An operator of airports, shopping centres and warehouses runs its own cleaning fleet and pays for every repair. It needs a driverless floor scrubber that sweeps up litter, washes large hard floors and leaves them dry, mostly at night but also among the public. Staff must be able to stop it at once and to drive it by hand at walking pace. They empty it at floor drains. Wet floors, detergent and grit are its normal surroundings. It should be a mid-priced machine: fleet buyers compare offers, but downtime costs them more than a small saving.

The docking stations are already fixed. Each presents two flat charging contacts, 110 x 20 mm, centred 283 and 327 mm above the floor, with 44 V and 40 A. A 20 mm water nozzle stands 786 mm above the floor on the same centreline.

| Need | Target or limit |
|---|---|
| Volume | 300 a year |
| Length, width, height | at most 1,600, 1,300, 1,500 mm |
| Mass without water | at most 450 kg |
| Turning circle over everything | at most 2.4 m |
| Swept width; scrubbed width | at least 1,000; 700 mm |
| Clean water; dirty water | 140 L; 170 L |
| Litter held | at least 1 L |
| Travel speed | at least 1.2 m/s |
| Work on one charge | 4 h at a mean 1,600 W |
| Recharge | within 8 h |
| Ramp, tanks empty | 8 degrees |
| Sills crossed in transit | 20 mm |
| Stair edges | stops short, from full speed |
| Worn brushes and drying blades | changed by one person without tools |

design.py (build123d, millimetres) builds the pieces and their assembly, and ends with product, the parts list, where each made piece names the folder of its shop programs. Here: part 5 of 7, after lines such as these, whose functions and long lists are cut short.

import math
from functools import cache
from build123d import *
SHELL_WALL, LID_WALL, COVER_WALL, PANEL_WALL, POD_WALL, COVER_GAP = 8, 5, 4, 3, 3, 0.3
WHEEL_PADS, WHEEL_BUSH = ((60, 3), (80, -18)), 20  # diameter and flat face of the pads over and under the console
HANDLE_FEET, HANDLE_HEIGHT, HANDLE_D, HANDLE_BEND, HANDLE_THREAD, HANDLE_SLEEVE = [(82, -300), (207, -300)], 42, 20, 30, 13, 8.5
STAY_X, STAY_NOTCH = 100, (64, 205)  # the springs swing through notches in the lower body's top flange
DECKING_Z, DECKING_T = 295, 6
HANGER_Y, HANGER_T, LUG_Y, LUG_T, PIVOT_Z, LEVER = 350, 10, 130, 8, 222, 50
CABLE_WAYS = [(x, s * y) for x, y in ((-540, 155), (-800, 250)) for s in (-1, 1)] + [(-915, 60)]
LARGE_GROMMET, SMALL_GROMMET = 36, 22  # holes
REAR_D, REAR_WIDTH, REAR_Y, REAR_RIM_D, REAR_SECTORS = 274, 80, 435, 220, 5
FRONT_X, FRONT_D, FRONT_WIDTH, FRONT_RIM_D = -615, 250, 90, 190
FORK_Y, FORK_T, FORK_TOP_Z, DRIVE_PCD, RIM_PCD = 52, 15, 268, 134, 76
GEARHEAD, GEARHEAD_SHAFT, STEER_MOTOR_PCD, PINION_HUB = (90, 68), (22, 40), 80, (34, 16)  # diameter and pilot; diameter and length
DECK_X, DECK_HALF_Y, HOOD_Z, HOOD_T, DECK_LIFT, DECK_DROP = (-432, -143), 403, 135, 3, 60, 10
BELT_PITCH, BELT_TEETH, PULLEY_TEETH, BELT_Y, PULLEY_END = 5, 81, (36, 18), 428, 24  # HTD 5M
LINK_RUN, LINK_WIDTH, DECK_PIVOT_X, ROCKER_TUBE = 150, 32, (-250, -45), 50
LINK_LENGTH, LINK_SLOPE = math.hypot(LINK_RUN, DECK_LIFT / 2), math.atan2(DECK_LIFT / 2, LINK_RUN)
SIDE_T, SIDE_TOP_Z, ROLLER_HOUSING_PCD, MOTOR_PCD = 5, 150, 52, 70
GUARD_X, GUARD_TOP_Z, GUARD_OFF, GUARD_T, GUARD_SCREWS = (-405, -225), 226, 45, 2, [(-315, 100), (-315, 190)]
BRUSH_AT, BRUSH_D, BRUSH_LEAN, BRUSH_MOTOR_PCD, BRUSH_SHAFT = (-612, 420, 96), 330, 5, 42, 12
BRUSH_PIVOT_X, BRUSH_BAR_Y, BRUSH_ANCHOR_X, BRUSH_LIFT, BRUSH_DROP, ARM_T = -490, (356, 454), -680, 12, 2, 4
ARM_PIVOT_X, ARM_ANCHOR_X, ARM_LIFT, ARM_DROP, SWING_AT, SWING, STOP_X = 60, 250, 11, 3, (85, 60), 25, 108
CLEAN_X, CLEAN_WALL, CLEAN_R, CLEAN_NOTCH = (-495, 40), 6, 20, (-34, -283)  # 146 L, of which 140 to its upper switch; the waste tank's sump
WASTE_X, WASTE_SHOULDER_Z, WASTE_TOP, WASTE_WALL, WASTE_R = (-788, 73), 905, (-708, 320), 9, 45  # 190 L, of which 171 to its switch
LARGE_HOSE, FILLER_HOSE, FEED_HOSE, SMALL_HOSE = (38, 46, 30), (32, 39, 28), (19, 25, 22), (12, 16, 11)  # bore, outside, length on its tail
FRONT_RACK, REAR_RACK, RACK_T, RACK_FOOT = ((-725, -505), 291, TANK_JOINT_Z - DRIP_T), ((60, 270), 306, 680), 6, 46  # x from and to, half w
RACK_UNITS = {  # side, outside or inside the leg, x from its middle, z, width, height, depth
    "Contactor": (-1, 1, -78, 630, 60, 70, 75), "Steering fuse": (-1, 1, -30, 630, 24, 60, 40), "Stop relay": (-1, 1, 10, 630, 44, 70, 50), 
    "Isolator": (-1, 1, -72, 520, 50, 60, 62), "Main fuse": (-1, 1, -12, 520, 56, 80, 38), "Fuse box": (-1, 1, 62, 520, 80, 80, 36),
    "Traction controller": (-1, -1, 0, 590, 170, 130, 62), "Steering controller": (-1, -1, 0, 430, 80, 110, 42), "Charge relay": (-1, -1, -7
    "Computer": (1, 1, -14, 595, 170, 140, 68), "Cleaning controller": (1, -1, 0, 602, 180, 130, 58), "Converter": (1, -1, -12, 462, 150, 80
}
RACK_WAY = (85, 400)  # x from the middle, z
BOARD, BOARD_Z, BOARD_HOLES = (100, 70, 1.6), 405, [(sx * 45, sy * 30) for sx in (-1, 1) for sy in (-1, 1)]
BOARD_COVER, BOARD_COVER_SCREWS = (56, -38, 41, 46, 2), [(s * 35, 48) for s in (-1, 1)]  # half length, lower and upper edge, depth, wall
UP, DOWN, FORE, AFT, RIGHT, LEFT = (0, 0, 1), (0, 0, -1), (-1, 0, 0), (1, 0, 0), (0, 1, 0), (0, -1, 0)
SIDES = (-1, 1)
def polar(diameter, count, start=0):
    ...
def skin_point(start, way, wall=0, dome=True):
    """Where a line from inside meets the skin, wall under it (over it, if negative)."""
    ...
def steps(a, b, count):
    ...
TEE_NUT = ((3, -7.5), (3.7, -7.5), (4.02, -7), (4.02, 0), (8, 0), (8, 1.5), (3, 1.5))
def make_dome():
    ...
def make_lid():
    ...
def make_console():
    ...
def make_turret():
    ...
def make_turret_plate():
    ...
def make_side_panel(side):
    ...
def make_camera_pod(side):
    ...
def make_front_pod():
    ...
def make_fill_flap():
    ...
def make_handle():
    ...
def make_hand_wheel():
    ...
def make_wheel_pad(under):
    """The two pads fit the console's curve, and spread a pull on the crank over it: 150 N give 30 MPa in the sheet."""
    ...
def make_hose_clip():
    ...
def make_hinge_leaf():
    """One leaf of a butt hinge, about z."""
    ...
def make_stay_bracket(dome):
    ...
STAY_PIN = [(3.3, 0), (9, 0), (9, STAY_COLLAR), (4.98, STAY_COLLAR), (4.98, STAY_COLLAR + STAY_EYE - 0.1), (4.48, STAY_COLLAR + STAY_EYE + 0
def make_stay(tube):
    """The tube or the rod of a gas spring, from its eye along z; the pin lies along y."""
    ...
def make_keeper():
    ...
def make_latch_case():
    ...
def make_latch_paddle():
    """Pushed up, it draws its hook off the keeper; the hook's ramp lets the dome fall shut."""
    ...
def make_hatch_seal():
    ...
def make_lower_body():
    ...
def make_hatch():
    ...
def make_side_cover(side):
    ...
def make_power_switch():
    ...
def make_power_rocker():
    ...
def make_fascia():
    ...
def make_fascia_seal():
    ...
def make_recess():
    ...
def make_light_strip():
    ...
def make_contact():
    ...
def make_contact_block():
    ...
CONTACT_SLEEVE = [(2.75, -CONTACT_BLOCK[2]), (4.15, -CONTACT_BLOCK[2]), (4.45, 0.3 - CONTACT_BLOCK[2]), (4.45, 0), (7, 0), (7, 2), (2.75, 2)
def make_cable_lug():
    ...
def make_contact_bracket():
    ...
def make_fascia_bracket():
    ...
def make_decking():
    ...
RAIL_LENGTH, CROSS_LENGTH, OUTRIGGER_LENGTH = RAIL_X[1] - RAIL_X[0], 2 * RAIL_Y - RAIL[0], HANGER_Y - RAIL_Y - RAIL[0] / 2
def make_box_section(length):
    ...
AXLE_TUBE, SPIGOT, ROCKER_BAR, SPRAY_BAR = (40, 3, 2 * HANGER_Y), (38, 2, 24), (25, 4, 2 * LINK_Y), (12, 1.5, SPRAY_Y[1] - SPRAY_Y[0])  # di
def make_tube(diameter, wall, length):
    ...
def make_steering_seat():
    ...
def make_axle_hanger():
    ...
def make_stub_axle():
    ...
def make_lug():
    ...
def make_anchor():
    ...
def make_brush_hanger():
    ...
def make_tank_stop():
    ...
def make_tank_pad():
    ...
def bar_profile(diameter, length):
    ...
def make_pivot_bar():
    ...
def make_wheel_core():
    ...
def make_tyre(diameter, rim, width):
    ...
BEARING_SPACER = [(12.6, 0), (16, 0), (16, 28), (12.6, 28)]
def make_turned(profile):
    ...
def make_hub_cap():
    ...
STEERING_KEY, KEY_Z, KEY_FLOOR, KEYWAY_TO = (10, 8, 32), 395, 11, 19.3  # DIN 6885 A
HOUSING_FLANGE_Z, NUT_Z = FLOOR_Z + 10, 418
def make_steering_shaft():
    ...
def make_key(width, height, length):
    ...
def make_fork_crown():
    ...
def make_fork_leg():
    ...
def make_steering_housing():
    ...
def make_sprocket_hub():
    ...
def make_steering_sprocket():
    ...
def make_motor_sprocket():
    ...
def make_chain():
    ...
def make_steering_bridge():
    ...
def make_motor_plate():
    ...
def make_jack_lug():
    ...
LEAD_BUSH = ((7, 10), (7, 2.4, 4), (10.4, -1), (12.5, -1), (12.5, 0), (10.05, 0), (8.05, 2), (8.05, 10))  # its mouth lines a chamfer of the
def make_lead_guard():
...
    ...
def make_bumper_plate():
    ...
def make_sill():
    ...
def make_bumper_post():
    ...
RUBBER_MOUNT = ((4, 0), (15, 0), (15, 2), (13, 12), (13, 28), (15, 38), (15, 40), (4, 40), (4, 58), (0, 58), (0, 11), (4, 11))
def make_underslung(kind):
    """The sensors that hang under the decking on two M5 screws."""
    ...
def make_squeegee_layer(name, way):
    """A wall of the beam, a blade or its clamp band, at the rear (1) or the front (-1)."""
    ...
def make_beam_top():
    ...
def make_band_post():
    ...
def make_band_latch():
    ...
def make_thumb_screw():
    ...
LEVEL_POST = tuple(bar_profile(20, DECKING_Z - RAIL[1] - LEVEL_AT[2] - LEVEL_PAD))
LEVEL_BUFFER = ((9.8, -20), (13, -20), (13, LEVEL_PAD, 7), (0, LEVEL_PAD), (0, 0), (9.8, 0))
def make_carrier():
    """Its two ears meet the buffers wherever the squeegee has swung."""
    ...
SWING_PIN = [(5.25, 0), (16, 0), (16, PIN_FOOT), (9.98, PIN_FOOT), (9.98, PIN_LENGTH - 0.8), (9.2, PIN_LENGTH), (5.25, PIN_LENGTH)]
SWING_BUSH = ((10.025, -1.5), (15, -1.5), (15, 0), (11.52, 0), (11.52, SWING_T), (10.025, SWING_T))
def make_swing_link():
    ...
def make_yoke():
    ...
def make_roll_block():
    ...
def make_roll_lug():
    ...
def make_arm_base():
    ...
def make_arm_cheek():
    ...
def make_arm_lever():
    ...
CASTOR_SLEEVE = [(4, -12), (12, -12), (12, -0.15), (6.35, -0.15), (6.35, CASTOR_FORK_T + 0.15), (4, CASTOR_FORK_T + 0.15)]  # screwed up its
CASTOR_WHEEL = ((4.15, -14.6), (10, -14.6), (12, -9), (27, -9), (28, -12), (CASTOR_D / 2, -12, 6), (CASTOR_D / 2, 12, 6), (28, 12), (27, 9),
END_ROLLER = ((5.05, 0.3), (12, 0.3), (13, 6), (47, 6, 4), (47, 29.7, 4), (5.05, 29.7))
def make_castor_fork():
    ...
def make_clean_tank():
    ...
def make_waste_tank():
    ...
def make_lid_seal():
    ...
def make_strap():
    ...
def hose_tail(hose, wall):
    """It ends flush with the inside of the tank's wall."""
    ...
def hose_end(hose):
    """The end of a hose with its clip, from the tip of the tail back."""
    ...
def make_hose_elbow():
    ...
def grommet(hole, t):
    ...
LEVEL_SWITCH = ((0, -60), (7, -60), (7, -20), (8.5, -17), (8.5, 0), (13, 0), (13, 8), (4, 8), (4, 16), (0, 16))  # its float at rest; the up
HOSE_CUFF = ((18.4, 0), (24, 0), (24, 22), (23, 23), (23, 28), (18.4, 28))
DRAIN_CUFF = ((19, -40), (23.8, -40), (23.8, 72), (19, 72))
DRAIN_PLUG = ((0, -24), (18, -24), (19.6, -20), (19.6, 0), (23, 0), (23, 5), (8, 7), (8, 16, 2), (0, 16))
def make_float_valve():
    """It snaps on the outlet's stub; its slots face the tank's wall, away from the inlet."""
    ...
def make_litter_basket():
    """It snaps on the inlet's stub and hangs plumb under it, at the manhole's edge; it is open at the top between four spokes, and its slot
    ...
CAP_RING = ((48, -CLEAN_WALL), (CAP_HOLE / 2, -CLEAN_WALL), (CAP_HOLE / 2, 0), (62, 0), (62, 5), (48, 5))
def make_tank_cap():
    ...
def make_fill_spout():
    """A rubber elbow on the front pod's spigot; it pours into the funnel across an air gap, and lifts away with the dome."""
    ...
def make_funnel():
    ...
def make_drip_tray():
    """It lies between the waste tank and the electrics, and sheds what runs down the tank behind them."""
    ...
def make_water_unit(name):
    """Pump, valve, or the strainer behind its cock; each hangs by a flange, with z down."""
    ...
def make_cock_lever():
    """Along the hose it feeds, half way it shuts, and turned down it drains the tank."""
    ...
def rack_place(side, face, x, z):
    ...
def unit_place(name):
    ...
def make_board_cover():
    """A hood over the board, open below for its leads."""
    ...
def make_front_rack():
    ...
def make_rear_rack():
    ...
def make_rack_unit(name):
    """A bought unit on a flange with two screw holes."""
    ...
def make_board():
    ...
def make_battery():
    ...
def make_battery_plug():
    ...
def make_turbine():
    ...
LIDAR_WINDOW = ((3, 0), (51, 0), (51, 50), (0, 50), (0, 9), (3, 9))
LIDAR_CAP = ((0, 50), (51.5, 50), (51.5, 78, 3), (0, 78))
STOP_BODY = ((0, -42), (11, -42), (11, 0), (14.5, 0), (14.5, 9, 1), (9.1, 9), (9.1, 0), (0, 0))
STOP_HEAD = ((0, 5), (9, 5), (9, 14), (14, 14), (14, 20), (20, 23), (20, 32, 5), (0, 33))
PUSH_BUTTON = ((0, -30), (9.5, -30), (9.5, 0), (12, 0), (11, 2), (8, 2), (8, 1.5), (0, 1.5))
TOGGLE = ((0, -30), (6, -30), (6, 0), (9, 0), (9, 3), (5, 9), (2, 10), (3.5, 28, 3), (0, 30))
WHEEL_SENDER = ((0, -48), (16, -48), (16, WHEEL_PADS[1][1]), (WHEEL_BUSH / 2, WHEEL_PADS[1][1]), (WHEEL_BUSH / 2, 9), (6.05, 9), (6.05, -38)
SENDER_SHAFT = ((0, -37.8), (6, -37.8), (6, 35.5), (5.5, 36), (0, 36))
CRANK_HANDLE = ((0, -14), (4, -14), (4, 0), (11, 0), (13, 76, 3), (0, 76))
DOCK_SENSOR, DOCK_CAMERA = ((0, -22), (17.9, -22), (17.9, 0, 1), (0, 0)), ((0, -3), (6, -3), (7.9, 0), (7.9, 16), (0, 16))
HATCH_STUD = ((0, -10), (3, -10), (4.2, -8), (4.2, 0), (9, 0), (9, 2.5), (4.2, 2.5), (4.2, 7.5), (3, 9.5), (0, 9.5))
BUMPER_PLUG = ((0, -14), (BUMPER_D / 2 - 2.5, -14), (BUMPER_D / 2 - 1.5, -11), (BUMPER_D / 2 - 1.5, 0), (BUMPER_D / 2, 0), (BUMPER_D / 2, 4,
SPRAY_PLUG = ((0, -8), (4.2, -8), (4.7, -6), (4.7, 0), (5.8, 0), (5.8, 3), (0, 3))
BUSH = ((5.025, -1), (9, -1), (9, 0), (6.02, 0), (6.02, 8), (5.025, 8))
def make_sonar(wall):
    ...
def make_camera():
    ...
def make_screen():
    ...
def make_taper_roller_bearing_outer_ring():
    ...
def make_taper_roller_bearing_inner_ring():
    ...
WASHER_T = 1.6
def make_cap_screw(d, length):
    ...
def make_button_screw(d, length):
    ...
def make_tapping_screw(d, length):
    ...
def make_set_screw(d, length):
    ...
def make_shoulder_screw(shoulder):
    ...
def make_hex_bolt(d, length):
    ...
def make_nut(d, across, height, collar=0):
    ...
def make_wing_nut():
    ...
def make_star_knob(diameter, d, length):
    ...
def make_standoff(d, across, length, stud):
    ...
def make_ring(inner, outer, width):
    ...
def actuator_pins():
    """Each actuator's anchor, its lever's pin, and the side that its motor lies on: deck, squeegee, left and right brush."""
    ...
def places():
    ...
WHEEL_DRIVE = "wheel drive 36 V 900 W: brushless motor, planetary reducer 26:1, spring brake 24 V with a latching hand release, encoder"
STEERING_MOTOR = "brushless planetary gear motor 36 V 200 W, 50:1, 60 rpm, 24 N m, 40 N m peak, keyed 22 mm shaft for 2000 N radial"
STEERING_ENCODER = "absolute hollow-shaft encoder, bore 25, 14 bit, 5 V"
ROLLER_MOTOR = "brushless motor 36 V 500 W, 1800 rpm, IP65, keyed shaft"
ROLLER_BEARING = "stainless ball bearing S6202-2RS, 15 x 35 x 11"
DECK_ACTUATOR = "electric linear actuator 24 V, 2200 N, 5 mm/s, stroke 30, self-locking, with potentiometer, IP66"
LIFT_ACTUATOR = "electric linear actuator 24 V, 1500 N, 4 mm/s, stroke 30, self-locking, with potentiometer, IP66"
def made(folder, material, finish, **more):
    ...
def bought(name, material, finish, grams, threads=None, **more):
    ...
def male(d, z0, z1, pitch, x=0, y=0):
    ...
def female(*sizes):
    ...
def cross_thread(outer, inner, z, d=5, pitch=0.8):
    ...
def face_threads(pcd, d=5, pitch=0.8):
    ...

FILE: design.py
def copies(*names):
    """The copies meant by "Name" (all of them) or "Name 1 3" (those numbers)."""
    found = []
    for name in names:
        words = name.split()
        numbers = [w for w in words if w.isdigit()]
        piece = " ".join(words[:len(words) - len(numbers)])
        found += [f"{piece}-{k}" for k in numbers or range(1, len(PLACE[piece]) + 1)]
    return found


def place_of(copy):
    piece, _, number = copy.rpartition("-")
    return PLACE[piece][int(number) - 1]


def axis_of(copy):
    return [round(c, 6) for c in Plane(place_of(copy)).z_dir]


def joined(how, a, b):
    """Joins the copies of a to those of b in turn; b's are shared out if there are fewer."""
    a, b = copies(a), copies(b)
    return [[copy, b[k * len(b) // len(a)], how] for k, copy in enumerate(a)]


def put(way, travel, *names):
    return [{"put": copies(*names), "from": list(way), "travel": travel}]


def moved(path, *names):
    return [{"put": copies(*names), "path": path}]


def fit(travel, *names):
    """Puts each copy in along its own axis (from behind, if travel is negative); those that share a direction go together."""
    ways = {}
    for copy in copies(*names):
        ways.setdefault((copy.rpartition("-")[0], tuple(math.copysign(1, travel) * c + 0 for c in axis_of(copy))), []).append(copy)
    return [{"put": group, "from": list(way), "travel": abs(travel)} for (_, way), group in ways.items()]


def first(*names):
    return [{"put": copies(*names)}]


def group(name, way, travel, *steps, **more):
    """Builds something aside, then puts it in."""
    return [{"group": name, "steps": [step for some in steps for step in some]}, {"put": ["@" + name], "from": list(way), "travel": travel, **more}]


def hinge(name, on, copy, span=None, axis=None, moves=None, **more):
    """A hinge about the axis of that copy."""
    return {"name": name, "type": "hinge", "on": on, "moves": moves or name, "at": list(place_of(copy).position), "axis": list(axis or axis_of(copy)), **({"range": span} if span else {}), **more}


def pin(a, b, copy):
    return {"between": [a, b], "at": list(place_of(copy).position), "axis": axis_of(copy)}


def stroke(index, angle):
    """How far an actuator moves while its lever turns by that angle about y."""
    anchor, tip, _ = actuator_pins()[index]
    moved = tip + Vector(math.sin(angle), 0, math.cos(angle) - 1) * LEVER
    return round((moved - anchor).length - (tip - anchor).length, 2)


def terminal(name, k, lead=16):
    """A lead's first two points, out of the upper (1) or lower (-1) terminal of a unit on the rack."""
    _, height, depth = RACK_UNITS[name][4:]
    return [(unit_place(name) * Pos(0, k * height / 4, depth + s)).position for s in (0, lead)]


def plug(name, k, lead=22):
    """A lead's first two points, out of that socket of a unit on the rack."""
    width, height, depth = RACK_UNITS[name][4:]
    x = steps(16 - width / 2, width / 2 - 16, width // 40)[k]
    return [(unit_place(name) * Pos(x, 11 - height / 2, depth - 2 + s)).position for s in (0, lead)]


def board_plug(x, y):
    """A lead's way from a plug on the board, down and out of its cover."""
    return [(rack_place(-1, 1, 0, BOARD_Z) * Pos(x, *p)).position for p in ((y, 22), (y - 9, 35), (BOARD_COVER[1] - 10, 35))]


def rack_way(side, k):
    """From inside to outside through a leg's grommet, in one of seven places."""
    return [(rack_place(side, 1, *RACK_WAY) * Pos(*polar(20, 7)[k], s)).position for s in (-22, 16)]


def deck_way(way, k):
    """Down through a grommet of the decking, in one of five places."""
    return [Vector(*CABLE_WAYS[way], z) + Vector(*polar(19, 5)[k]) for z in (325, 272)]


def on(copy, *point):
    """A point given in that copy's own coordinates."""
    return (place_of(copy) * Pos(*point)).position


def hose_from(copy, lead=14):
    """A hose's first two points, out of that end of it."""
    return [on(copy, 0, 0, s) for s in (0, lead)]


def carried(body, *points):
    return [(body, p) for p in points]


def flank(side, z):
    """The run between the clean tank and the lower body's wall, from the rear forward."""
    return [(25, side * 398, z), (-470, side * 398, z)]


def round_rack(side, z, run=None):
    """From behind the battery into that run; it passes inboard of the gas spring, and on the left under the drain hose."""
    return [(298, side * 300, z), (262, side * 364, z), (228, side * 373, z), (STAY_X + 15, side * 373, run or z), (STAY_X - 25, side * 373, run or z), *flank(side, run or z)]


def lining(side, z, start, end=260):
    """A lead clipped along the inside of the dome."""
    return carried("dome", *[skin_point((x, 0, z), (0, side, 0), SHELL_WALL + 9) for x in (-870, -810, -720, -560, -300, -40, 50, 150, 260) if start <= x <= end])


def past_hinge(y):
    """From the dome down past its hinges, with a slack loop."""
    return [*carried("dome", (312, y, 760), (330, y, 690), (331, y, 650)), (350, y, 570), (325, y, 505)]


def cable(d, finish, *way):
    """A cable or hose through points on the frame, or (body, point) on what moves."""
    way = [p if isinstance(p[0], str) else ("frame", p) for p in map(tuple, way)]
    points = [Vector(*p) for _, p in way]
    heading = lambda k: ((points[min(k + 1, len(way) - 1)] - points[k]).normalized() if k < len(way) - 1 else Vector()) + ((points[k] - points[k - 1]).normalized() if k else Vector())
    return {"d": d, "finish": finish, "through": [[body, list(points[k]), list(heading(k).normalized())] for k, (body, _) in enumerate(way)]}


if __name__ == "__main__":
    PLACE = places()
    assembly = Compound(children=[
        *[place * make_decking() for place in PLACE["Decking"]],  # Decking
        *[place * make_box_section(RAIL_LENGTH) for place in PLACE["Rail"]],  # Rail
        *[place * make_box_section(CROSS_LENGTH) for place in PLACE["Cross member"]],  # Cross member
        *[place * make_box_section(OUTRIGGER_LENGTH) for place in PLACE["Outrigger"]],  # Outrigger
        *[place * make_steering_seat() for place in PLACE["Steering seat"]],  # Steering seat
        *[place * make_axle_hanger() for place in PLACE["Axle hanger"]],  # Axle hanger
        *[place * make_tube(*AXLE_TUBE) for place in PLACE["Axle tube"]],  # Axle tube
        *[place * make_stub_axle() for place in PLACE["Stub axle"]],  # Stub axle
        *[place * make_lug() for place in PLACE["Lug"]],  # Lug
        *[place * make_anchor() for place in PLACE["Anchor"]],  # Anchor
        *[place * make_brush_hanger() for place in PLACE["Brush hanger"]],  # Brush hanger
        *[place * make_pivot_bar() for place in PLACE["Pivot bar"]],  # Pivot bar
        *[place * make_turned(LEVEL_POST) for place in PLACE["Level post"]],  # Level post
        *[place * make_turned(LEVEL_BUFFER) for place in PLACE["Level buffer"]],  # Level buffer
        *[place * make_tank_stop() for place in PLACE["Tank stop"]],  # Tank stop
        *[place * make_tank_pad() for place in PLACE["Tank pad"]],  # Tank pad
        *[place * make_turned(grommet(LARGE_GROMMET, DECKING_T)) for place in PLACE["Deck grommet"]],  # Deck grommet
        *[place * make_turned(grommet(SMALL_GROMMET, DECKING_T)) for place in PLACE["Small grommet"]],  # Small grommet
        *[place * make_wheel_core() for place in PLACE["Wheel core"]],  # Wheel core
        *[place * make_tyre(REAR_D, REAR_RIM_D, REAR_WIDTH) for place in PLACE["Rear tyre"]],  # Rear tyre
        *[place * make_ring(25, 33.6, 15) for place in PLACE["Wheel bearing inner"]],  # Wheel bearing inner
        *[place * make_ring(34.2, 52, 15) for place in PLACE["Wheel bearing outer"]],  # Wheel bearing outer
        *[place * make_turned(tuple(BEARING_SPACER)) for place in PLACE["Bearing spacer"]],  # Bearing spacer
        *[place * make_ring(10.5, 30, 2.5) for place in PLACE["Axle washer"]],  # Axle washer
        *[place * make_hex_bolt(10, 20) for place in PLACE["Axle bolt"]],  # Axle bolt
        *[place * make_hub_cap() for place in PLACE["Hub cap"]],  # Hub cap
        *[place * make_steering_housing() for place in PLACE["Steering housing"]],  # Steering housing
        *[place * make_cap_screw(8, 25) for place in PLACE["Housing screw"]],  # Housing screw
        *[place * make_taper_roller_bearing_inner_ring() for place in PLACE["Taper cone"]],  # Taper cone
        *[place * make_taper_roller_bearing_outer_ring() for place in PLACE["Taper cup"]],  # Taper cup
        *[place * make_turned(SHAFT_SEAL) for place in PLACE["Shaft seal"]],  # Shaft seal
        *[place * make_steering_shaft() for place in PLACE["Steering shaft"]],  # Steering shaft
        *[place * make_fork_crown() for place in PLACE["Fork crown"]],  # Fork crown
        *[place * make_fork_leg() for place in PLACE["Fork leg"]],  # Fork leg
        *[place * make_turned(LEAD_BUSH) for place in PLACE["Lead bush"]],  # Lead bush
        *[place * make_lead_guard() for place in PLACE["Lead guard"]],  # Lead guard
        *[place * make_button_screw(5, 12) for place in PLACE["Lead guard screw"]],  # Lead guard screw
        *[place * make_key(*STEERING_KEY) for place in PLACE["Steering key"]],  # Steering key
        *[place * make_sprocket_hub() for place in PLACE["Sprocket hub"]],  # Sprocket hub
        *[place * make_steering_sprocket() for place in PLACE["Steering sprocket"]],  # Steering sprocket
        *[place * make_slotted_nut() for place in PLACE["Slotted nut"]],  # Slotted nut
        *[place * make_steering_bridge() for place in PLACE["Steering bridge"]],  # Steering bridge
        *[place * make_cap_screw(6, 12) for place in PLACE["Bridge screw"]],  # Bridge screw

        *[place * make_motor(GEARHEAD[0], 190, GEARHEAD[1], GEARHEAD_SHAFT[0], STEER_MOTOR_PCD, 6) for place in PLACE["Steering motor"]],  # Steering motor
        *[place * make_motor_shaft(*GEARHEAD_SHAFT, 190, 28) for place in PLACE["Steering motor shaft"]],  # Steering motor shaft
        *[place * make_cap_screw(6, 16) for place in PLACE["Steering motor screw"]],  # Steering motor screw
        *[place * make_motor_plate() for place in PLACE["Motor plate"]],  # Motor plate
        *[place * make_ring(6.4, 18, WASHER_T) for place in PLACE["Take-up washer"]],  # Take-up washer
        *[place * make_cap_screw(6, 16) for place in PLACE["Take-up screw"]],  # Take-up screw
        *[place * make_jack_lug() for place in PLACE["Jack lug"]],  # Jack lug
        *[place * make_nut(6, 10, 5.2) for place in PLACE["Jack nut"]],  # Jack nut
        *[place * make_hex_bolt(6, 35) for place in PLACE["Jack bolt"]],  # Jack bolt
        *[place * make_motor_sprocket() for place in PLACE["Motor sprocket"]],  # Motor sprocket
        *[place * make_set_screw(5, 6) for place in PLACE["Sprocket screw"]],  # Sprocket screw
        *[place * make_chain() for place in PLACE["Steering chain"]],  # Steering chain
        *[place * make_steering_encoder() for place in PLACE["Steering encoder"]],  # Steering encoder
        *[place * make_encoder_ring() for place in PLACE["Encoder ring"]],  # Encoder ring
        *[place * make_set_screw(4, 5) for place in PLACE["Encoder set screw"]],  # Encoder set screw
        *[place * make_cap_screw(5, 8) for place in PLACE["Encoder screw"]],  # Encoder screw
        *[place * make_reducer_case() for place in PLACE["Reducer case"]],  # Reducer case
        *[place * make_reducer_output() for place in PLACE["Reducer output"]],  # Reducer output
        *[place * make_turned(SUN) for place in PLACE["Reducer sun"]],  # Reducer sun
        *[place * make_turned(STATOR) for place in PLACE["Wheel stator"]],  # Wheel stator
        *[place * make_turned(ROTOR) for place in PLACE["Wheel rotor"]],  # Wheel rotor
        *[place * make_brake() for place in PLACE["Parking brake"]],  # Parking brake
        *[place * make_brake_lever() for place in PLACE["Brake lever"]],  # Brake lever
        *[place * make_turned(WHEEL_ENCODER) for place in PLACE["Wheel encoder"]],  # Wheel encoder
        *[place * make_cap_screw(8, 25) for place in PLACE["Drive screw"]],  # Drive screw
        *[place * make_front_rim() for place in PLACE["Front rim"]],  # Front rim
        *[place * make_tyre(FRONT_D, FRONT_RIM_D, FRONT_WIDTH) for place in PLACE["Front tyre"]],  # Front tyre
        *[place * make_cap_screw(8, 22) for place in PLACE["Rim screw"]],  # Rim screw
        *[place * make_link() for place in PLACE["Link"]],  # Link
        *[place * make_tube(*ROCKER_BAR) for place in PLACE["Rocker bar"]],  # Rocker bar
        *[place * make_rocker_lever() for place in PLACE["Rocker lever"]],  # Rocker lever
        *[place * make_turned(BUSH) for place in PLACE["Bush"]],  # Bush
        *[place * make_shoulder_screw(10) for place in PLACE["Pivot screw"]],  # Pivot screw
        *[place * make_actuator() for place in PLACE["Deck actuator"]],  # Deck actuator
        *[place * make_actuator_rod() for place in PLACE["Deck actuator rod"]],  # Deck actuator rod
        *[place * make_actuator() for place in PLACE["Lift actuator"]],  # Lift actuator
        *[place * make_actuator_rod() for place in PLACE["Lift actuator rod"]],  # Lift actuator rod
        *[place * make_cap_screw(8, 35) for place in PLACE["Eye bolt"]],  # Eye bolt
        *[place * make_nut(8, 13, 6.8, 2.4) for place in PLACE["Eye nut"]],  # Eye nut
        *[place * make_hood() for place in PLACE["Hood"]],  # Hood
        *[place * make_side_plate() for place in PLACE["Side plate"]],  # Side plate
        *[place * make_side_strip() for place in PLACE["Side strip"]],  # Side strip
        *[place * make_tray_runner() for place in PLACE["Tray runner"]],  # Tray runner
        *[place * make_deck_lug() for place in PLACE["Deck lug"]],  # Deck lug
        *[place * make_weld_nut() for place in PLACE["Weld nut"]],  # Weld nut
        *[place * make_spray_bar() for place in PLACE["Spray bar"]],  # Spray bar
        *[place * make_turned(SPRAY_PLUG) for place in PLACE["Spray plug"]],  # Spray plug
        *[place * make_spray_elbow() for place in PLACE["Spray elbow"]],  # Spray elbow
        *[place * make_idler_plate() for place in PLACE["Idler plate"]],  # Idler plate
        *[place * make_turned(tuple(bar_profile(6.01, 16))) for place in PLACE["Idler dowel"]],  # Idler dowel
        *[place * make_star_knob(25, 6, 16) for place in PLACE["Idler knob"]],  # Idler knob
        *[place * make_roller_housing() for place in PLACE["Roller housing"]],  # Roller housing
        *[place * make_cap_screw(5, 10) for place in PLACE["Roller housing screw"]],  # Roller housing screw
        *[place * make_ring(15, 21.4, 11) for place in PLACE["Roller bearing inner"]],  # Roller bearing inner
        *[place * make_ring(22, 35, 11) for place in PLACE["Roller bearing outer"]],  # Roller bearing outer
        *[place * make_turned(ROLLER_SEAL) for place in PLACE["Roller seal"]],  # Roller seal
        *[place * make_turned(END_CAP) for place in PLACE["Idler cap"]],  # Idler cap
        *[place * make_roller_stub(*DRIVE_STUB) for place in PLACE["Drive stub"]],  # Drive stub
        *[place * make_roller_stub(*IDLER_STUB) for place in PLACE["Idler stub"]],  # Idler stub
        *[place * make_key(*PULLEY_KEY) for place in PLACE["Pulley key"]],  # Pulley key
        *[place * make_roller() for place in PLACE["Roller"]],  # Roller
        *[place * make_motor(90, 160, 40, 12, MOTOR_PCD) for place in PLACE["Roller motor"]],  # Roller motor
        *[place * make_motor_shaft(12, BELT_Y + PULLEY_END - DECK_HALF_Y, 160, 22) for place in PLACE["Roller motor shaft"]],  # Roller motor shaft
        *[place * make_cap_screw(5, 12) for place in PLACE["Roller motor screw"]],  # Roller motor screw
        *[place * make_pulley(0, 15) for place in PLACE["Roller pulley"]],  # Roller pulley
        *[place * make_pulley(1, 12) for place in PLACE["Motor pulley"]],  # Motor pulley
        *[place * make_set_screw(5, 6) for place in PLACE["Pulley screw"]],  # Pulley screw
        *[place * make_belt() for place in PLACE["Belt"]],  # Belt
        *[place * make_standoff(5, 8, GUARD_OFF, 6) for place in PLACE["Guard post"]],  # Guard post
        *[place * make_belt_guard() for place in PLACE["Belt guard"]],  # Belt guard
        *[place * make_guard_end() for place in PLACE["Guard end"]],  # Guard end
        *[place * make_skirt() for place in PLACE["Skirt"]],  # Skirt
        *[place * make_button_screw(5, 10) for place in PLACE["Guard screw"]],  # Guard screw
        *[place * make_door() for place in PLACE["Door"]],  # Door
        *[place * make_door_hinge() for place in PLACE["Door hinge"]],  # Door hinge
        *[place * make_door_hinge() for place in PLACE["Door hinge leaf"]],  # Door hinge leaf
        *[place * make_button_screw(4, 6) for place in PLACE["Door screw"]],  # Door screw
        *[place * make_turned(POT_MAGNET) for place in PLACE["Door magnet"]],  # Door magnet
        *[place * make_tray() for place in PLACE["Litter tray"]],  # Litter tray
        *[place * make_tray_end() for place in PLACE["Tray end"]],  # Tray end
        *[place * make_tray_handle() for place in PLACE["Tray handle"]],  # Tray handle
        *[place * make_brush_arm(-1) for place in PLACE["Left brush arm"]],  # Left brush arm
        *[place * make_brush_arm(1) for place in PLACE["Right brush arm"]],  # Right brush arm
        *[place * make_motor(56, 140, 26, 12, BRUSH_MOTOR_PCD) for place in PLACE["Brush motor"]],  # Brush motor
        *[place * make_motor_shaft(12, 30, 140) for place in PLACE["Brush motor shaft"]],  # Brush motor shaft
        *[place * make_cap_screw(5, 12) for place in PLACE["Brush motor screw"]],  # Brush motor screw
        *[place * make_brush_hub() for place in PLACE["Brush hub"]],  # Brush hub
        *[place * make_ring(2.4, HUB_PIN[0] + 0.04, BRUSH_HUB[0]) for place in PLACE["Hub pin"]],  # Hub pin
        *[place * make_side_brush() for place in PLACE["Side brush"]],  # Side brush
        *[place * make_star_knob(40, 8, 20) for place in PLACE["Brush knob"]],  # Brush knob
        *[place * make_bumper_bar() for place in PLACE["Bumper bar"]],  # Bumper bar
        *[place * make_bumper_plate() for place in PLACE["Bumper plate"]],  # Bumper plate
        *[place * make_turned(BUMPER_PLUG) for place in PLACE["Bumper plug"]],  # Bumper plug
        *[place * make_sill() for place in PLACE["Sill"]],  # Sill
        *[place * make_tapping_screw(4.8, 19) for place in PLACE["Sill screw"]],  # Sill screw
        *[place * make_bumper_post() for place in PLACE["Bumper post"]],  # Bumper post
        *[place * make_cap_screw(8, 20) for place in PLACE["Post screw"]],  # Post screw
        *[place * make_turned(RUBBER_MOUNT) for place in PLACE["Rubber mount"]],  # Rubber mount
        *[place * make_cap_screw(8, 14) for place in PLACE["Mount screw"]],  # Mount screw
        *[place * make_underslung("scanner") for place in PLACE["Scanner"]],  # Scanner
        *[place * make_underslung("drop") for place in PLACE["Drop sensor"]],  # Drop sensor
        *[place * make_underslung("switch") for place in PLACE["Bumper switch"]],  # Bumper switch
        *[place * make_cap_screw(5, 12) for place in PLACE["Sensor screw"]],  # Sensor screw
        *[place * make_arm_base() for place in PLACE["Arm base"]],  # Arm base
        *[place * make_arm_cheek() for place in PLACE["Arm cheek"]],  # Arm cheek
        *[place * make_arm_lever() for place in PLACE["Arm lever"]],  # Arm lever
        *[place * make_cap_screw(10, 12) for place in PLACE["Swing stop"]],  # Swing stop
        *[place * make_swing_link() for place in PLACE["Swing link"]],  # Swing link
        *[place * make_turned(SWING_BUSH) for place in PLACE["Swing bush"]],  # Swing bush
        *[place * make_turned(tuple(SWING_PIN)) for place in PLACE["Swing pin"]],  # Swing pin
        *[place * make_ring(10.5, 30, 2.5) for place in PLACE["Swing washer"]],  # Swing washer
        *[place * make_hex_bolt(10, 40) for place in PLACE["Swing bolt"]],  # Swing bolt
        *[place * make_yoke() for place in PLACE["Yoke"]],  # Yoke
        *[place * make_roll_block() for place in PLACE["Roll block"]],  # Roll block
        *[place * make_roll_lug() for place in PLACE["Roll lug"]],  # Roll lug
        *[place * make_cap_screw(8, 25) for place in PLACE["Roll stop"]],  # Roll stop
        *[place * make_carrier() for place in PLACE["Carrier"]],  # Carrier
        *[place * make_set_screw(6, 20) for place in PLACE["Pitch screw"]],  # Pitch screw
        *[place * make_nut(6, 10, 5.2) for place in PLACE["Pitch nut"]],  # Pitch nut
        *[place * make_beam_top() for place in PLACE["Beam top"]],  # Beam top
        *[place * make_squeegee_layer("wall", 1) for place in PLACE["Rear wall"]],  # Rear wall
        *[place * make_squeegee_layer("wall", -1) for place in PLACE["Front wall"]],  # Front wall
        *[place * make_squeegee_layer("blade", 1) for place in PLACE["Rear blade"]],  # Rear blade
        *[place * make_squeegee_layer("blade", -1) for place in PLACE["Front blade"]],  # Front blade
        *[place * make_squeegee_layer("band", 1) for place in PLACE["Rear band"]],  # Rear band
        *[place * make_squeegee_layer("band", -1) for place in PLACE["Front band"]],  # Front band
        *[place * make_thumb_screw() for place in PLACE["Blade screw"]],  # Blade screw
        *[place * make_turned(tuple(bar_profile(4.04, 8))) for place in PLACE["Blade pin"]],  # Blade pin
        *[place * make_band_post() for place in PLACE["Band post"]],  # Band post
        *[place * make_band_latch() for place in PLACE["Band latch"]],  # Band latch
        *[place * make_tube(*SPIGOT) for place in PLACE["Spigot"]],  # Spigot
        *[place * make_turned(HOSE_CUFF) for place in PLACE["Hose cuff"]],  # Hose cuff
        *[place * make_star_knob(40, 8, 16) for place in PLACE["Squeegee knob"]],  # Squeegee knob
        *[place * make_turned(END_ROLLER) for place in PLACE["End roller"]],  # End roller
        *[place * make_shoulder_screw(30) for place in PLACE["Roller pin"]],  # Roller pin
        *[place * make_turned(tuple(CASTOR_SLEEVE)) for place in PLACE["Castor sleeve"]],  # Castor sleeve
        *[place * make_castor_fork() for place in PLACE["Castor fork"]],  # Castor fork
        *[place * make_hex_bolt(8, 50) for place in PLACE["Castor bolt"]],  # Castor bolt
        *[place * make_ring(8.4, 24, 2) for place in PLACE["Castor washer"]],  # Castor washer
        *[place * make_wing_nut() for place in PLACE["Wing nut"]],  # Wing nut
        *[place * make_turned(CASTOR_WHEEL) for place in PLACE["Castor wheel"]],  # Castor wheel
        *[place * make_cap_screw(8, 45) for place in PLACE["Castor axle"]],  # Castor axle
        *[place * make_nut(8, 13, 6.8, 2.4) for place in PLACE["Castor nut"]],  # Castor nut
        *[place * make_clean_tank() for place in PLACE["Clean tank"]],  # Clean tank
        *[place * make_waste_tank() for place in PLACE["Waste tank"]],  # Waste tank
        *[place * make_hose_elbow() for place in PLACE["Hose elbow"]],  # Hose elbow
        *[place * make_turned(hose_tail(LARGE_HOSE, WASTE_WALL)) for place in PLACE["Drain tail"]],  # Drain tail
        *[place * make_turned(hose_tail(FILLER_HOSE, CLEAN_WALL)) for place in PLACE["Filler tail"]],  # Filler tail
        *[place * make_turned(hose_tail(FEED_HOSE, CLEAN_WALL)) for place in PLACE["Feed tail"]],  # Feed tail
        *[place * make_turned(hose_tail(SMALL_HOSE, CLEAN_WALL)) for place in PLACE["Small tail"]],  # Small tail
        *[place * make_turned(hose_end(LARGE_HOSE)) for place in PLACE["Large hose end"]],  # Large hose end
        *[place * make_turned(hose_end(FILLER_HOSE)) for place in PLACE["Filler hose end"]],  # Filler hose end
        *[place * make_turned(hose_end(FEED_HOSE)) for place in PLACE["Feed hose end"]],  # Feed hose end
        *[place * make_turned(hose_end(SMALL_HOSE)) for place in PLACE["Small hose end"]],  # Small hose end
        *[place * make_turned(CAP_RING) for place in PLACE["Cap ring"]],  # Cap ring
        *[place * make_tank_cap() for place in PLACE["Tank cap"]],  # Tank cap
        *[place * make_turned(grommet(SMALL_GROMMET, WASTE_WALL)) for place in PLACE["Tank grommet"]],  # Tank grommet
        *[place * make_turned(LEVEL_SWITCH) for place in PLACE["Level switch"]],  # Level switch
        *[place * make_litter_basket() for place in PLACE["Litter basket"]],  # Litter basket
        *[place * make_float_valve() for place in PLACE["Float valve"]],  # Float valve
        *[place * make_lid_seal() for place in PLACE["Lid seal"]],  # Lid seal
        *[place * make_strap() for place in PLACE["Tank strap"]],  # Tank strap
        *[place * make_tapping_screw(4.2, 13) for place in PLACE["Strap screw"]],  # Strap screw
        *[place * make_front_rack() for place in PLACE["Front rack"]],  # Front rack
        *[place * make_drip_tray() for place in PLACE["Drip tray"]],  # Drip tray
        *[place * make_button_screw(5, 8) for place in PLACE["Drip tray screw"]],  # Drip tray screw
        *[place * make_funnel() for place in PLACE["Funnel"]],  # Funnel
        *[place * make_tapping_screw(4.2, 13) for place in PLACE["Funnel screw"]],  # Funnel screw
        *[place * make_turned(grommet(LARGE_GROMMET, RACK_T)) for place in PLACE["Rack grommet"]],  # Rack grommet
        *[place * make_rear_rack() for place in PLACE["Rear rack"]],  # Rear rack
        *[place * make_cap_screw(6, 12) for place in PLACE["Rack screw"]],  # Rack screw
        *[place * make_rack_unit("Contactor") for place in PLACE["Contactor"]],  # Contactor
        *[place * make_rack_unit("Steering fuse") for place in PLACE["Steering fuse"]],  # Steering fuse
        *[place * make_rack_unit("Stop relay") for place in PLACE["Stop relay"]],  # Stop relay
        *[place * make_rack_unit("Safety relay") for place in PLACE["Safety relay"]],  # Safety relay
        *[place * make_rack_unit("Isolator") for place in PLACE["Isolator"]],  # Isolator
        *[place * make_rack_unit("Main fuse") for place in PLACE["Main fuse"]],  # Main fuse
        *[place * make_rack_unit("Fuse box") for place in PLACE["Fuse box"]],  # Fuse box
        *[place * make_rack_unit("Traction controller") for place in PLACE["Traction controller"]],  # Traction controller
        *[place * make_rack_unit("Steering controller") for place in PLACE["Steering controller"]],  # Steering controller
        *[place * make_rack_unit("Charge relay") for place in PLACE["Charge relay"]],  # Charge relay
        *[place * make_rack_unit("Computer") for place in PLACE["Computer"]],  # Computer
        *[place * make_water_unit("Solution valve") for place in PLACE["Solution valve"]],  # Solution valve
        *[place * make_water_unit("Strainer") for place in PLACE["Strainer"]],  # Strainer
        *[place * make_water_unit("Pump") for place in PLACE["Pump"]],  # Pump
        *[place * make_cock_lever() for place in PLACE["Cock lever"]],  # Cock lever
        *[place * make_cap_screw(5, 8) for place in PLACE["Water screw"]],  # Water screw
        *[place * make_rack_unit("Cleaning controller") for place in PLACE["Cleaning controller"]],  # Cleaning controller
        *[place * make_rack_unit("Converter") for place in PLACE["Converter"]],  # Converter
        *[place * make_cap_screw(5, 8) for place in PLACE["Unit screw"]],  # Unit screw
        *[place * make_board() for place in PLACE["Board"]],  # Board
        *[place * make_standoff(3, 5.5, 10, 6) for place in PLACE["Board post"]],  # Board post
        *[place * make_cap_screw(3, 6) for place in PLACE["Board screw"]],  # Board screw
        *[place * make_board_cover() for place in PLACE["Board cover"]],  # Board cover
        *[place * make_cap_screw(5, 8) for place in PLACE["Board cover screw"]],  # Board cover screw
        *[place * make_battery() for place in PLACE["Battery"]],  # Battery
        *[place * make_battery_plug() for place in PLACE["Battery plug"]],  # Battery plug
        *[place * make_cap_screw(6, 10) for place in PLACE["Battery screw"]],  # Battery screw
        *[place * make_turbine() for place in PLACE["Turbine"]],  # Turbine
        *[place * make_cap_screw(5, 10) for place in PLACE["Turbine screw"]],  # Turbine screw
        *[place * make_lower_body() for place in PLACE["Lower body"]],  # Lower body
        *[place * make_ring(6.4, 18, WASHER_T) for place in PLACE["Wide washer"]],  # Wide washer
        *[place * make_cap_screw(6, 16) for place in PLACE["Body screw"]],  # Body screw
        *[place * make_hatch() for place in PLACE["Hatch"]],  # Hatch
        *[place * make_turned(HATCH_STUD) for place in PLACE["Hatch stud"]],  # Hatch stud
        *[place * make_hatch_seal() for place in PLACE["Hatch seal"]],  # Hatch seal
        *[place * make_side_cover(-1) for place in PLACE["Left cover"]],  # Left cover
        *[place * make_side_cover(1) for place in PLACE["Right cover"]],  # Right cover
        *[place * make_button_screw(6, 12) for place in PLACE["Cover screw"]],  # Cover screw
        *[place * make_fascia() for place in PLACE["Fascia"]],  # Fascia
        *[place * make_fascia_seal() for place in PLACE["Fascia seal"]],  # Fascia seal
        *[place * make_fascia_bracket() for place in PLACE["Fascia bracket"]],  # Fascia bracket
        *[place * make_cap_screw(6, 12) for place in PLACE["Bracket screw"]],  # Bracket screw
        *[place * make_button_screw(5, 10) for place in PLACE["Fascia screw"]],  # Fascia screw
        *[place * make_recess() for place in PLACE["Recess"]],  # Recess
        *[place * make_turned(DOCK_CAMERA) for place in PLACE["Dock camera"]],  # Dock camera
        *[place * make_turned(DOCK_SENSOR) for place in PLACE["Dock sensor"]],  # Dock sensor
        *[place * make_light_strip() for place in PLACE["Light strip"]],  # Light strip
        *[place * make_sonar(COVER_WALL) for place in PLACE["Front sonar"]],  # Front sonar
        *[place * make_contact() for place in PLACE["Contact"]],  # Contact
        *[place * make_contact_block() for place in PLACE["Contact block"]],  # Contact block
        *[place * make_turned(tuple(CONTACT_SLEEVE)) for place in PLACE["Contact sleeve"]],  # Contact sleeve
        *[place * make_cable_lug() for place in PLACE["Cable lug"]],  # Cable lug
        *[place * make_ring(5.3, 10, 1) for place in PLACE["Contact washer"]],  # Contact washer
        *[place * make_ring(5.1, 9.2, 1.2) for place in PLACE["Spring washer"]],  # Spring washer
        *[place * make_cap_screw(5, 25) for place in PLACE["Contact screw"]],  # Contact screw
        *[place * make_contact_bracket() for place in PLACE["Contact bracket"]],  # Contact bracket
        *[place * make_tapping_screw(4.2, 19) for place in PLACE["Block screw"]],  # Block screw
        *[place * make_power_switch() for place in PLACE["Power switch"]],  # Power switch
        *[place * make_power_rocker() for place in PLACE["Power rocker"]],  # Power rocker
        *[place * make_dome() for place in PLACE["Dome"]],  # Dome
        *[place * make_hinge_leaf() for place in PLACE["Hinge leaf"]],  # Hinge leaf
        *[place * make_button_screw(6, 12) for place in PLACE["Hinge screw"]],  # Hinge screw
        *[place * make_turned(TEE_NUT) for place in PLACE["Tee nut"]],  # Tee nut
        *[place * make_stay_bracket(False) for place in PLACE["Stay foot"]],  # Stay foot
        *[place * make_stay_bracket(True) for place in PLACE["Stay bracket"]],  # Stay bracket
        *[place * make_button_screw(6, 10) for place in PLACE["Stay screw"]],  # Stay screw
        *[place * make_button_screw(6, 16) for place in PLACE["Stay bracket screw"]],  # Stay bracket screw
        *[place * make_stay(False) for place in PLACE["Stay rod"]],  # Stay rod
        *[place * make_stay(True) for place in PLACE["Stay tube"]],  # Stay tube
        *[place * make_turned(tuple(STAY_PIN)) for place in PLACE["Stay pin"]],  # Stay pin
        *[place * make_ring(6.4, 18, WASHER_T) for place in PLACE["Stay washer"]],  # Stay washer
        *[place * make_cap_screw(6, 30) for place in PLACE["Stay bolt"]],  # Stay bolt
        *[place * make_latch_case() for place in PLACE["Latch case"]],  # Latch case
        *[place * make_latch_paddle() for place in PLACE["Latch paddle"]],  # Latch paddle
        *[place * make_tapping_screw(4.2, 13) for place in PLACE["Latch screw"]],  # Latch screw
        *[place * make_keeper() for place in PLACE["Keeper"]],  # Keeper
        *[place * make_lid() for place in PLACE["Lid"]],  # Lid
        *[place * make_side_panel(-1) for place in PLACE["Left panel"]],  # Left panel
        *[place * make_side_panel(1) for place in PLACE["Right panel"]],  # Right panel
        *[place * make_tapping_screw(4.2, 13) for place in PLACE["Panel screw"]],  # Panel screw
        *[place * make_camera_pod(-1) for place in PLACE["Left pod"]],  # Left pod
        *[place * make_camera_pod(1) for place in PLACE["Right pod"]],  # Right pod
        *[place * make_sonar(PANEL_WALL) for place in PLACE["Side sonar"]],  # Side sonar
        *[place * make_camera() for place in PLACE["Camera"]],  # Camera
        *[place * make_front_pod() for place in PLACE["Front pod"]],  # Front pod
        *[place * make_fill_flap() for place in PLACE["Fill flap"]],  # Fill flap
        *[place * make_fill_spout() for place in PLACE["Fill spout"]],  # Fill spout
        *[place * make_ring(4.5, 24, 1.5) for place in PLACE["Pod washer"]],  # Pod washer
        *[place * make_tapping_screw(4.2, 9.5) for place in PLACE["Pod screw"]],  # Pod screw
        *[place * make_handle() for place in PLACE["Handle"]],  # Handle
        *[place * make_ring(6.4, 8.9, HANDLE_SLEEVE) for place in PLACE["Handle sleeve"]],  # Handle sleeve
        *[place * make_ring(6.4, 18, WASHER_T) for place in PLACE["Handle washer"]],  # Handle washer
        *[place * make_cap_screw(6, 20) for place in PLACE["Handle screw"]],  # Handle screw
        *[place * make_hose_clip() for place in PLACE["Hose clip"]],  # Hose clip
        *[place * make_tapping_screw(4.2, 13) for place in PLACE["Clip screw"]],  # Clip screw
        *[place * make_turned(DRAIN_CUFF) for place in PLACE["Drain cuff"]],  # Drain cuff
        *[place * make_turned(DRAIN_PLUG) for place in PLACE["Drain plug"]],  # Drain plug
        *[place * make_console() for place in PLACE["Console"]],  # Console
        *[place * make_tapping_screw(4.2, 13) for place in PLACE["Console screw"]],  # Console screw
        *[place * make_turret() for place in PLACE["Turret"]],  # Turret
        *[place * make_turret_plate() for place in PLACE["Turret plate"]],  # Turret plate
        *[place * make_button_screw(4, 12) for place in PLACE["Turret screw"]],  # Turret screw
        *[place * make_turned(LIDAR_WINDOW) for place in PLACE["Lidar"]],  # Lidar
        *[place * make_turned(LIDAR_CAP) for place in PLACE["Lidar cap"]],  # Lidar cap
        *[place * make_cap_screw(6, 12) for place in PLACE["Lidar screw"]],  # Lidar screw
        *[place * make_screen() for place in PLACE["Screen"]],  # Screen
        *[place * make_turned(STOP_BODY) for place in PLACE["Stop body"]],  # Stop body
        *[place * make_turned(STOP_HEAD) for place in PLACE["Stop head"]],  # Stop head
        *[place * make_nut(22, 27, 5) for place in PLACE["Stop nut"]],  # Stop nut
        *[place * make_turned(PUSH_BUTTON) for place in PLACE["Push button"]],  # Push button
        *[place * make_nut(19, 22, 3) for place in PLACE["Button nut"]],  # Button nut
        *[place * make_turned(TOGGLE) for place in PLACE["Toggle"]],  # Toggle
        *[place * make_nut(12, 14, 2.5) for place in PLACE["Toggle nut"]],  # Toggle nut
        *[place * make_turned(WHEEL_SENDER) for place in PLACE["Wheel sender"]],  # Wheel sender
        *[place * make_turned(SENDER_SHAFT) for place in PLACE["Sender shaft"]],  # Sender shaft
        *[place * make_wheel_pad(False) for place in PLACE["Upper pad"]],  # Upper pad
        *[place * make_wheel_pad(True) for place in PLACE["Lower pad"]],  # Lower pad
        *[place * make_nut(WHEEL_BUSH, 26, 5) for place in PLACE["Sender nut"]],  # Sender nut
        *[place * make_hand_wheel() for place in PLACE["Hand wheel"]],  # Hand wheel
        *[place * make_set_screw(5, 12) for place in PLACE["Hand wheel screw"]],  # Hand wheel screw
        *[place * make_turned(CRANK_HANDLE) for place in PLACE["Crank handle"]],  # Crank handle
    ])

    DECK_STROKE, ARM_STROKE, BRUSH_STROKE = stroke(0, 2 * LINK_SLOPE), stroke(1, math.radians(-ARM_LIFT)), stroke(2, math.radians(BRUSH_LIFT))
    DECK_DOWN, ARM_DOWN, BRUSH_DOWN = stroke(0, -DECK_DROP / LINK_RUN), stroke(1, math.radians(ARM_DROP)), stroke(2, math.radians(-BRUSH_DROP))  # as drawn, bristles and blades just reach the floor
    BOTH = (("left", 1, LEFT, RIGHT), ("right", 2, RIGHT, LEFT))  # name, copy, outward, inward
    ENDS = (("rear", 1, RIGHT), ("front", 2, LEFT))  # roller, copy, the axis that it turns about: the litter rises between the two
    LIFTS = (("deck", "Deck actuator", 1, 1, (DECK_STROKE, DECK_DOWN), "rocker"), ("squeegee", "Lift actuator", 1, 3, (ARM_STROKE, ARM_DOWN), "squeegee arm"),
             ("left brush", "Lift actuator", 2, 5, (BRUSH_STROKE, BRUSH_DOWN), "left brush arm"), ("right brush", "Lift actuator", 3, 7, (BRUSH_STROKE, BRUSH_DOWN), "right brush arm"))  # actuator's copy, first eye, ends of its stroke, lever
    INNER_SCREWS, OUTER_SCREWS = ("Unit screw " + " ".join(f"{2 * k + 1} {2 * k + 2}" for k, unit in enumerate(RACK_UNITS.values()) if unit[1] == face) for face in SIDES)
    BODY_NUTS, DOME_NUTS = "Tee nut 1 2 3 4", "Tee nut 5 6 7 8"

    product = {
        "name": "Autonomous floor scrubber",
        "yearly": 300,
        "pieces": {
            # Frame
            "Decking": made("decking", "mild steel S235", "black paint"),
            "Rail": made("rail", "mild steel S235", "black paint"),
            "Cross member": made("cross_member", "mild steel S235", "black paint"),
            "Outrigger": made("outrigger", "mild steel S235", "black paint"),
            "Steering seat": made("steering_seat", "mild steel S235", "black paint"),
            "Axle hanger": made("axle_hanger", "mild steel S235", "black paint"),
            "Axle tube": made("axle_tube", "mild steel S235", "black paint"),
            "Stub axle": made("stub_axle", "structural steel S355", "black paint"),
            "Lug": made("lug", "mild steel S235", "black paint"),
            "Anchor": made("anchor", "mild steel S235", "black paint"),
            "Brush hanger": made("brush_hanger", "mild steel S235", "black paint"),
            "Pivot bar": made("pivot_bar", "structural steel S355", "black paint"),
            "Level post": made("level_post", "mild steel S235", "black paint"),
            "Level buffer": bought("rubber ferrule for a 20 mm bar", "rubber EPDM", "black rubber", 8),
            "Tank stop": made("tank_stop", "mild steel S235", "black paint"),
            "Tank pad": bought("self-adhesive EPDM foam pad 50 x 20 x 7", "foam", "black rubber", 1),
            "Deck grommet": bought("grommet, bore 30, for a 36 hole in a 6 wall", "rubber EPDM", "black rubber", 6),
            "Small grommet": bought("grommet, bore 16, for a 22 hole in a 6 wall", "rubber EPDM", "black rubber", 3),
            # Rear wheels
            "Wheel core": made("wheel_core", "aluminium A356", "#d4d5d7 paint"),
            "Rear tyre": bought("polyurethane band tyre 274 x 80 x 220", "polyurethane", "#a9aaac rubber", 2600),
            "Wheel bearing inner": {"bought": "BEARING 6205"},
            "Wheel bearing outer": {"bought": "BEARING 6205"},
            "Bearing spacer": made("bearing_spacer", "free-cutting steel 11SMnPb30", "zinc steel"),
            "Axle washer": bought("large washer ISO7093 M10", "steel", "zinc steel", 12),
            "Axle bolt": {"bought": "ISO4017 M10x20"},
            "Hub cap": bought("soft push-in hub cap for a 52 mm bore", "TPE", "#c4c5c7 plastic", 20),
            # Steering
            "Steering housing": made("steering_housing", "aluminium 6061-T6", "aluminium"),
            "Housing screw": {"bought": "ISO4762 M8x25"},
            "Taper cone": bought("taper roller bearing 30207, 35 x 72 x 18.25", "bearing steel 100Cr6 ring and rollers, pressed steel cage", "ground steel", 214),
            "Taper cup": bought("taper roller bearing 30207, 35 x 72 x 18.25", "bearing steel 100Cr6", "ground steel", 106),
            "Shaft seal": bought("radial shaft seal 45 x 72 x 8", "rubber NBR", "black rubber", 25),
            "Steering shaft": made("steering_shaft", "structural steel S355", "black paint", threads=[male(30, NUT_Z - 1, NUT_Z + 11, 1.5)]),
            "Fork crown": made("fork_crown", "structural steel S355", "black paint"),
            "Fork leg": made("fork_leg", "structural steel S355", "black paint"),
            "Lead bush": bought("bell-mouth cable bush for a 16 mm bore", "PA6", "black plastic", 1),
            "Lead guard": made("lead_guard", "PA12", "black plastic"),
            "Lead guard screw": {"bought": "ISO7380 M5x12"},
            "Steering key": bought("parallel key DIN6885 A 10 x 8 x 32", "steel C45", "steel", 19),
            "Sprocket hub": made("sprocket_hub", "structural steel S355", "zinc steel"),
            "Steering sprocket": made("steering_sprocket", "structural steel S355", "zinc steel"),
            "Slotted nut": bought("slotted lock nut KMK 6 with its own locking screw, M30 x 1.5", "steel", "zinc steel", 50, [female(30, 0, 9, 1.5)]),
            "Steering bridge": made("steering_bridge", "mild steel S235", "black paint"),
            "Bridge screw": {"bought": "ISO4762 M6x12"},
            "Steering motor": bought(STEERING_MOTOR, "aluminium and steel", "black paint", 4400, face_threads(STEER_MOTOR_PCD, 6, 1)),
            "Steering motor shaft": bought(STEERING_MOTOR, "steel", "steel", 620),
            "Steering motor screw": {"bought": "ISO4762 M6x16"},
            "Motor plate": made("motor_plate", "mild steel S235", "zinc steel"),
            "Take-up washer": bought("large washer ISO7093 M6", "stainless steel", "steel", 3),
            "Take-up screw": {"bought": "ISO4762 M6x16"},
            "Jack lug": made("jack_lug", "mild steel S235", "black paint"),
            "Jack nut": {"bought": "ISO4032 M6"},
            "Jack bolt": {"bought": "ISO4017 M6x35"},
            "Motor sprocket": bought("sprocket 06B, 15 teeth, bore 22 with keyway", "steel C45", "blackened steel", 110, [cross_thread(PINION_HUB[0] / 2, GEARHEAD_SHAFT[0] / 2, -PINION_HUB[1] / 2)]),
            "Sprocket screw": {"bought": "ISO4026 M5x6"},
            "Steering chain": bought("roller chain 06B, 72 links", "steel", "blackened steel", 280, flexible=True),
            "Steering encoder": bought(STEERING_ENCODER, "aluminium", "black plastic", 130),
            "Encoder ring": bought(STEERING_ENCODER, "stainless steel", "steel", 80, [cross_thread(17, 12.5, ENCODER_SCREW_Z, 4, 0.7)]),
            "Encoder set screw": {"bought": "ISO4026 M4x5"},
            "Encoder screw": {"bought": "ISO4762 M5x8"},
            # Traction
            "Reducer case": bought(WHEEL_DRIVE, "cast iron", "dark grey paint", 5200),
            "Reducer output": bought(WHEEL_DRIVE, "steel", "steel", 1400, [female(8, -30, -18.2, 1.25, *p) for p in polar(RIM_PCD, 6)]),
            "Reducer sun": bought(WHEEL_DRIVE, "steel", "steel", 170),
            "Wheel stator": bought(WHEEL_DRIVE, "aluminium, steel and copper", "dark grey paint", 2900),
            "Wheel rotor": bought(WHEEL_DRIVE, "steel and magnets", "steel", 1300),
            "Parking brake": bought(WHEEL_DRIVE, "steel", "dark grey paint", 900),
            "Brake lever": bought(WHEEL_DRIVE, "steel", "dark grey paint", 50),
            "Wheel encoder": bought(WHEEL_DRIVE, "PA6", "black plastic", 60),
            "Drive screw": {"bought": "ISO4762 M8x25"},
            "Front rim": made("front_rim", "aluminium 6061-T6", "black paint"),
            "Front tyre": bought("polyurethane band tyre 250 x 90 x 190", "polyurethane", "#4c4d4f rubber", 2900),
            "Rim screw": {"bought": "ISO4762 M8x22"},
            # Linkages
            "Link": made("link", "mild steel S235", "zinc steel"),
            "Rocker bar": made("rocker_bar", "mild steel S235", "zinc steel"),
            "Rocker lever": made("rocker_lever", "mild steel S235", "zinc steel"),
            "Bush": bought("flanged bronze-backed PTFE bush 10 x 12 x 9", "bronze", "bronze", 4),
            "Pivot screw": bought("shoulder screw ISO7379 10 x 10, M8, with locking patch", "stainless steel", "steel", 19, [male(8, -23, -10, 1.25)]),
            "Deck actuator": bought(DECK_ACTUATOR, "aluminium and steel", "dark grey paint", 1150),
            "Deck actuator rod": bought(DECK_ACTUATOR, "stainless steel", "chrome", 250),
            "Lift actuator": bought(LIFT_ACTUATOR, "aluminium and steel", "dark grey paint", 900),
            "Lift actuator rod": bought(LIFT_ACTUATOR, "stainless steel", "chrome", 250),
            "Eye bolt": {"bought": "ISO4762 M8x35"},
            "Eye nut": {"bought": "ISO7040 M8"},
            # Scrub deck
            "Hood": made("hood", "stainless steel 304", "#303133 paint"),
            "Side plate": made("side_plate", "stainless steel 304", "#303133 paint"),
            "Side strip": made("side_strip", "stainless steel 304", "#303133 paint"),
            "Tray runner": made("tray_runner", "stainless steel 304", "#303133 paint"),
            "Deck lug": made("deck_lug", "stainless steel 304", "#303133 paint"),
            "Weld nut": bought("weld nut DIN929 M6", "stainless steel", "steel", 3, [female(6, -0.8, 5, 1)]),
            "Spray bar": made("spray_bar", "stainless steel 304", "#303133 paint"),
            "Spray plug": bought("rubber plug for a 12 x 1.5 tube", "rubber EPDM", "black rubber", 1),
            "Spray elbow": bought("stem elbow for a 12 x 1.5 tube, 12 mm hose tail", "stainless steel", "steel", 22),
            "Idler plate": made("idler_plate", "stainless steel 304", "#303133 paint"),
            "Idler dowel": {"bought": "ISO2338 6x16"},
            "Idler knob": bought("star knob 25 with M6 x 16 stud", "PA6", "black plastic", 10, [male(6, -16, 0, 1)]),
            "Roller housing": made("roller_housing", "aluminium 6061-T6", "aluminium"),
            "Roller housing screw": {"bought": "ISO4762 M5x10"},
            "Roller bearing inner": bought(ROLLER_BEARING, "stainless steel", "steel", 15),
            "Roller bearing outer": bought(ROLLER_BEARING, "stainless steel", "steel", 30),
            "Roller seal": bought("radial shaft seal 17 x 35 x 7, stainless spring", "rubber NBR", "black rubber", 8),
            "Idler cap": bought("end cap EC 28 x 4", "rubber NBR", "black rubber", 4),
            "Drive stub": made("drive_stub", "stainless steel 304", "stainless steel"),
            "Idler stub": made("idler_stub", "stainless steel 304", "stainless steel"),
            "Pulley key": bought("parallel key DIN6885 A 5 x 5 x 20", "stainless steel", "steel", 4),
            "Roller": bought("roller brush 105 x 800, hexagon drive 19", "PP", "black plastic", 1700),
            "Roller motor": bought(ROLLER_MOTOR, "aluminium, steel and copper", "black paint", 4330, face_threads(MOTOR_PCD)),
            "Roller motor shaft": bought(ROLLER_MOTOR, "steel", "steel", 165),
            "Roller motor screw": {"bought": "ISO4762 M5x12"},
            "Roller pulley": bought("timing pulley HTD 5M, 36 teeth, 15 mm belt, bore 15 with keyway", "aluminium", "aluminium", 125, [cross_thread(PULLEY_HUBS[0], 7.5, PULLEY_SCREW_Z)]),
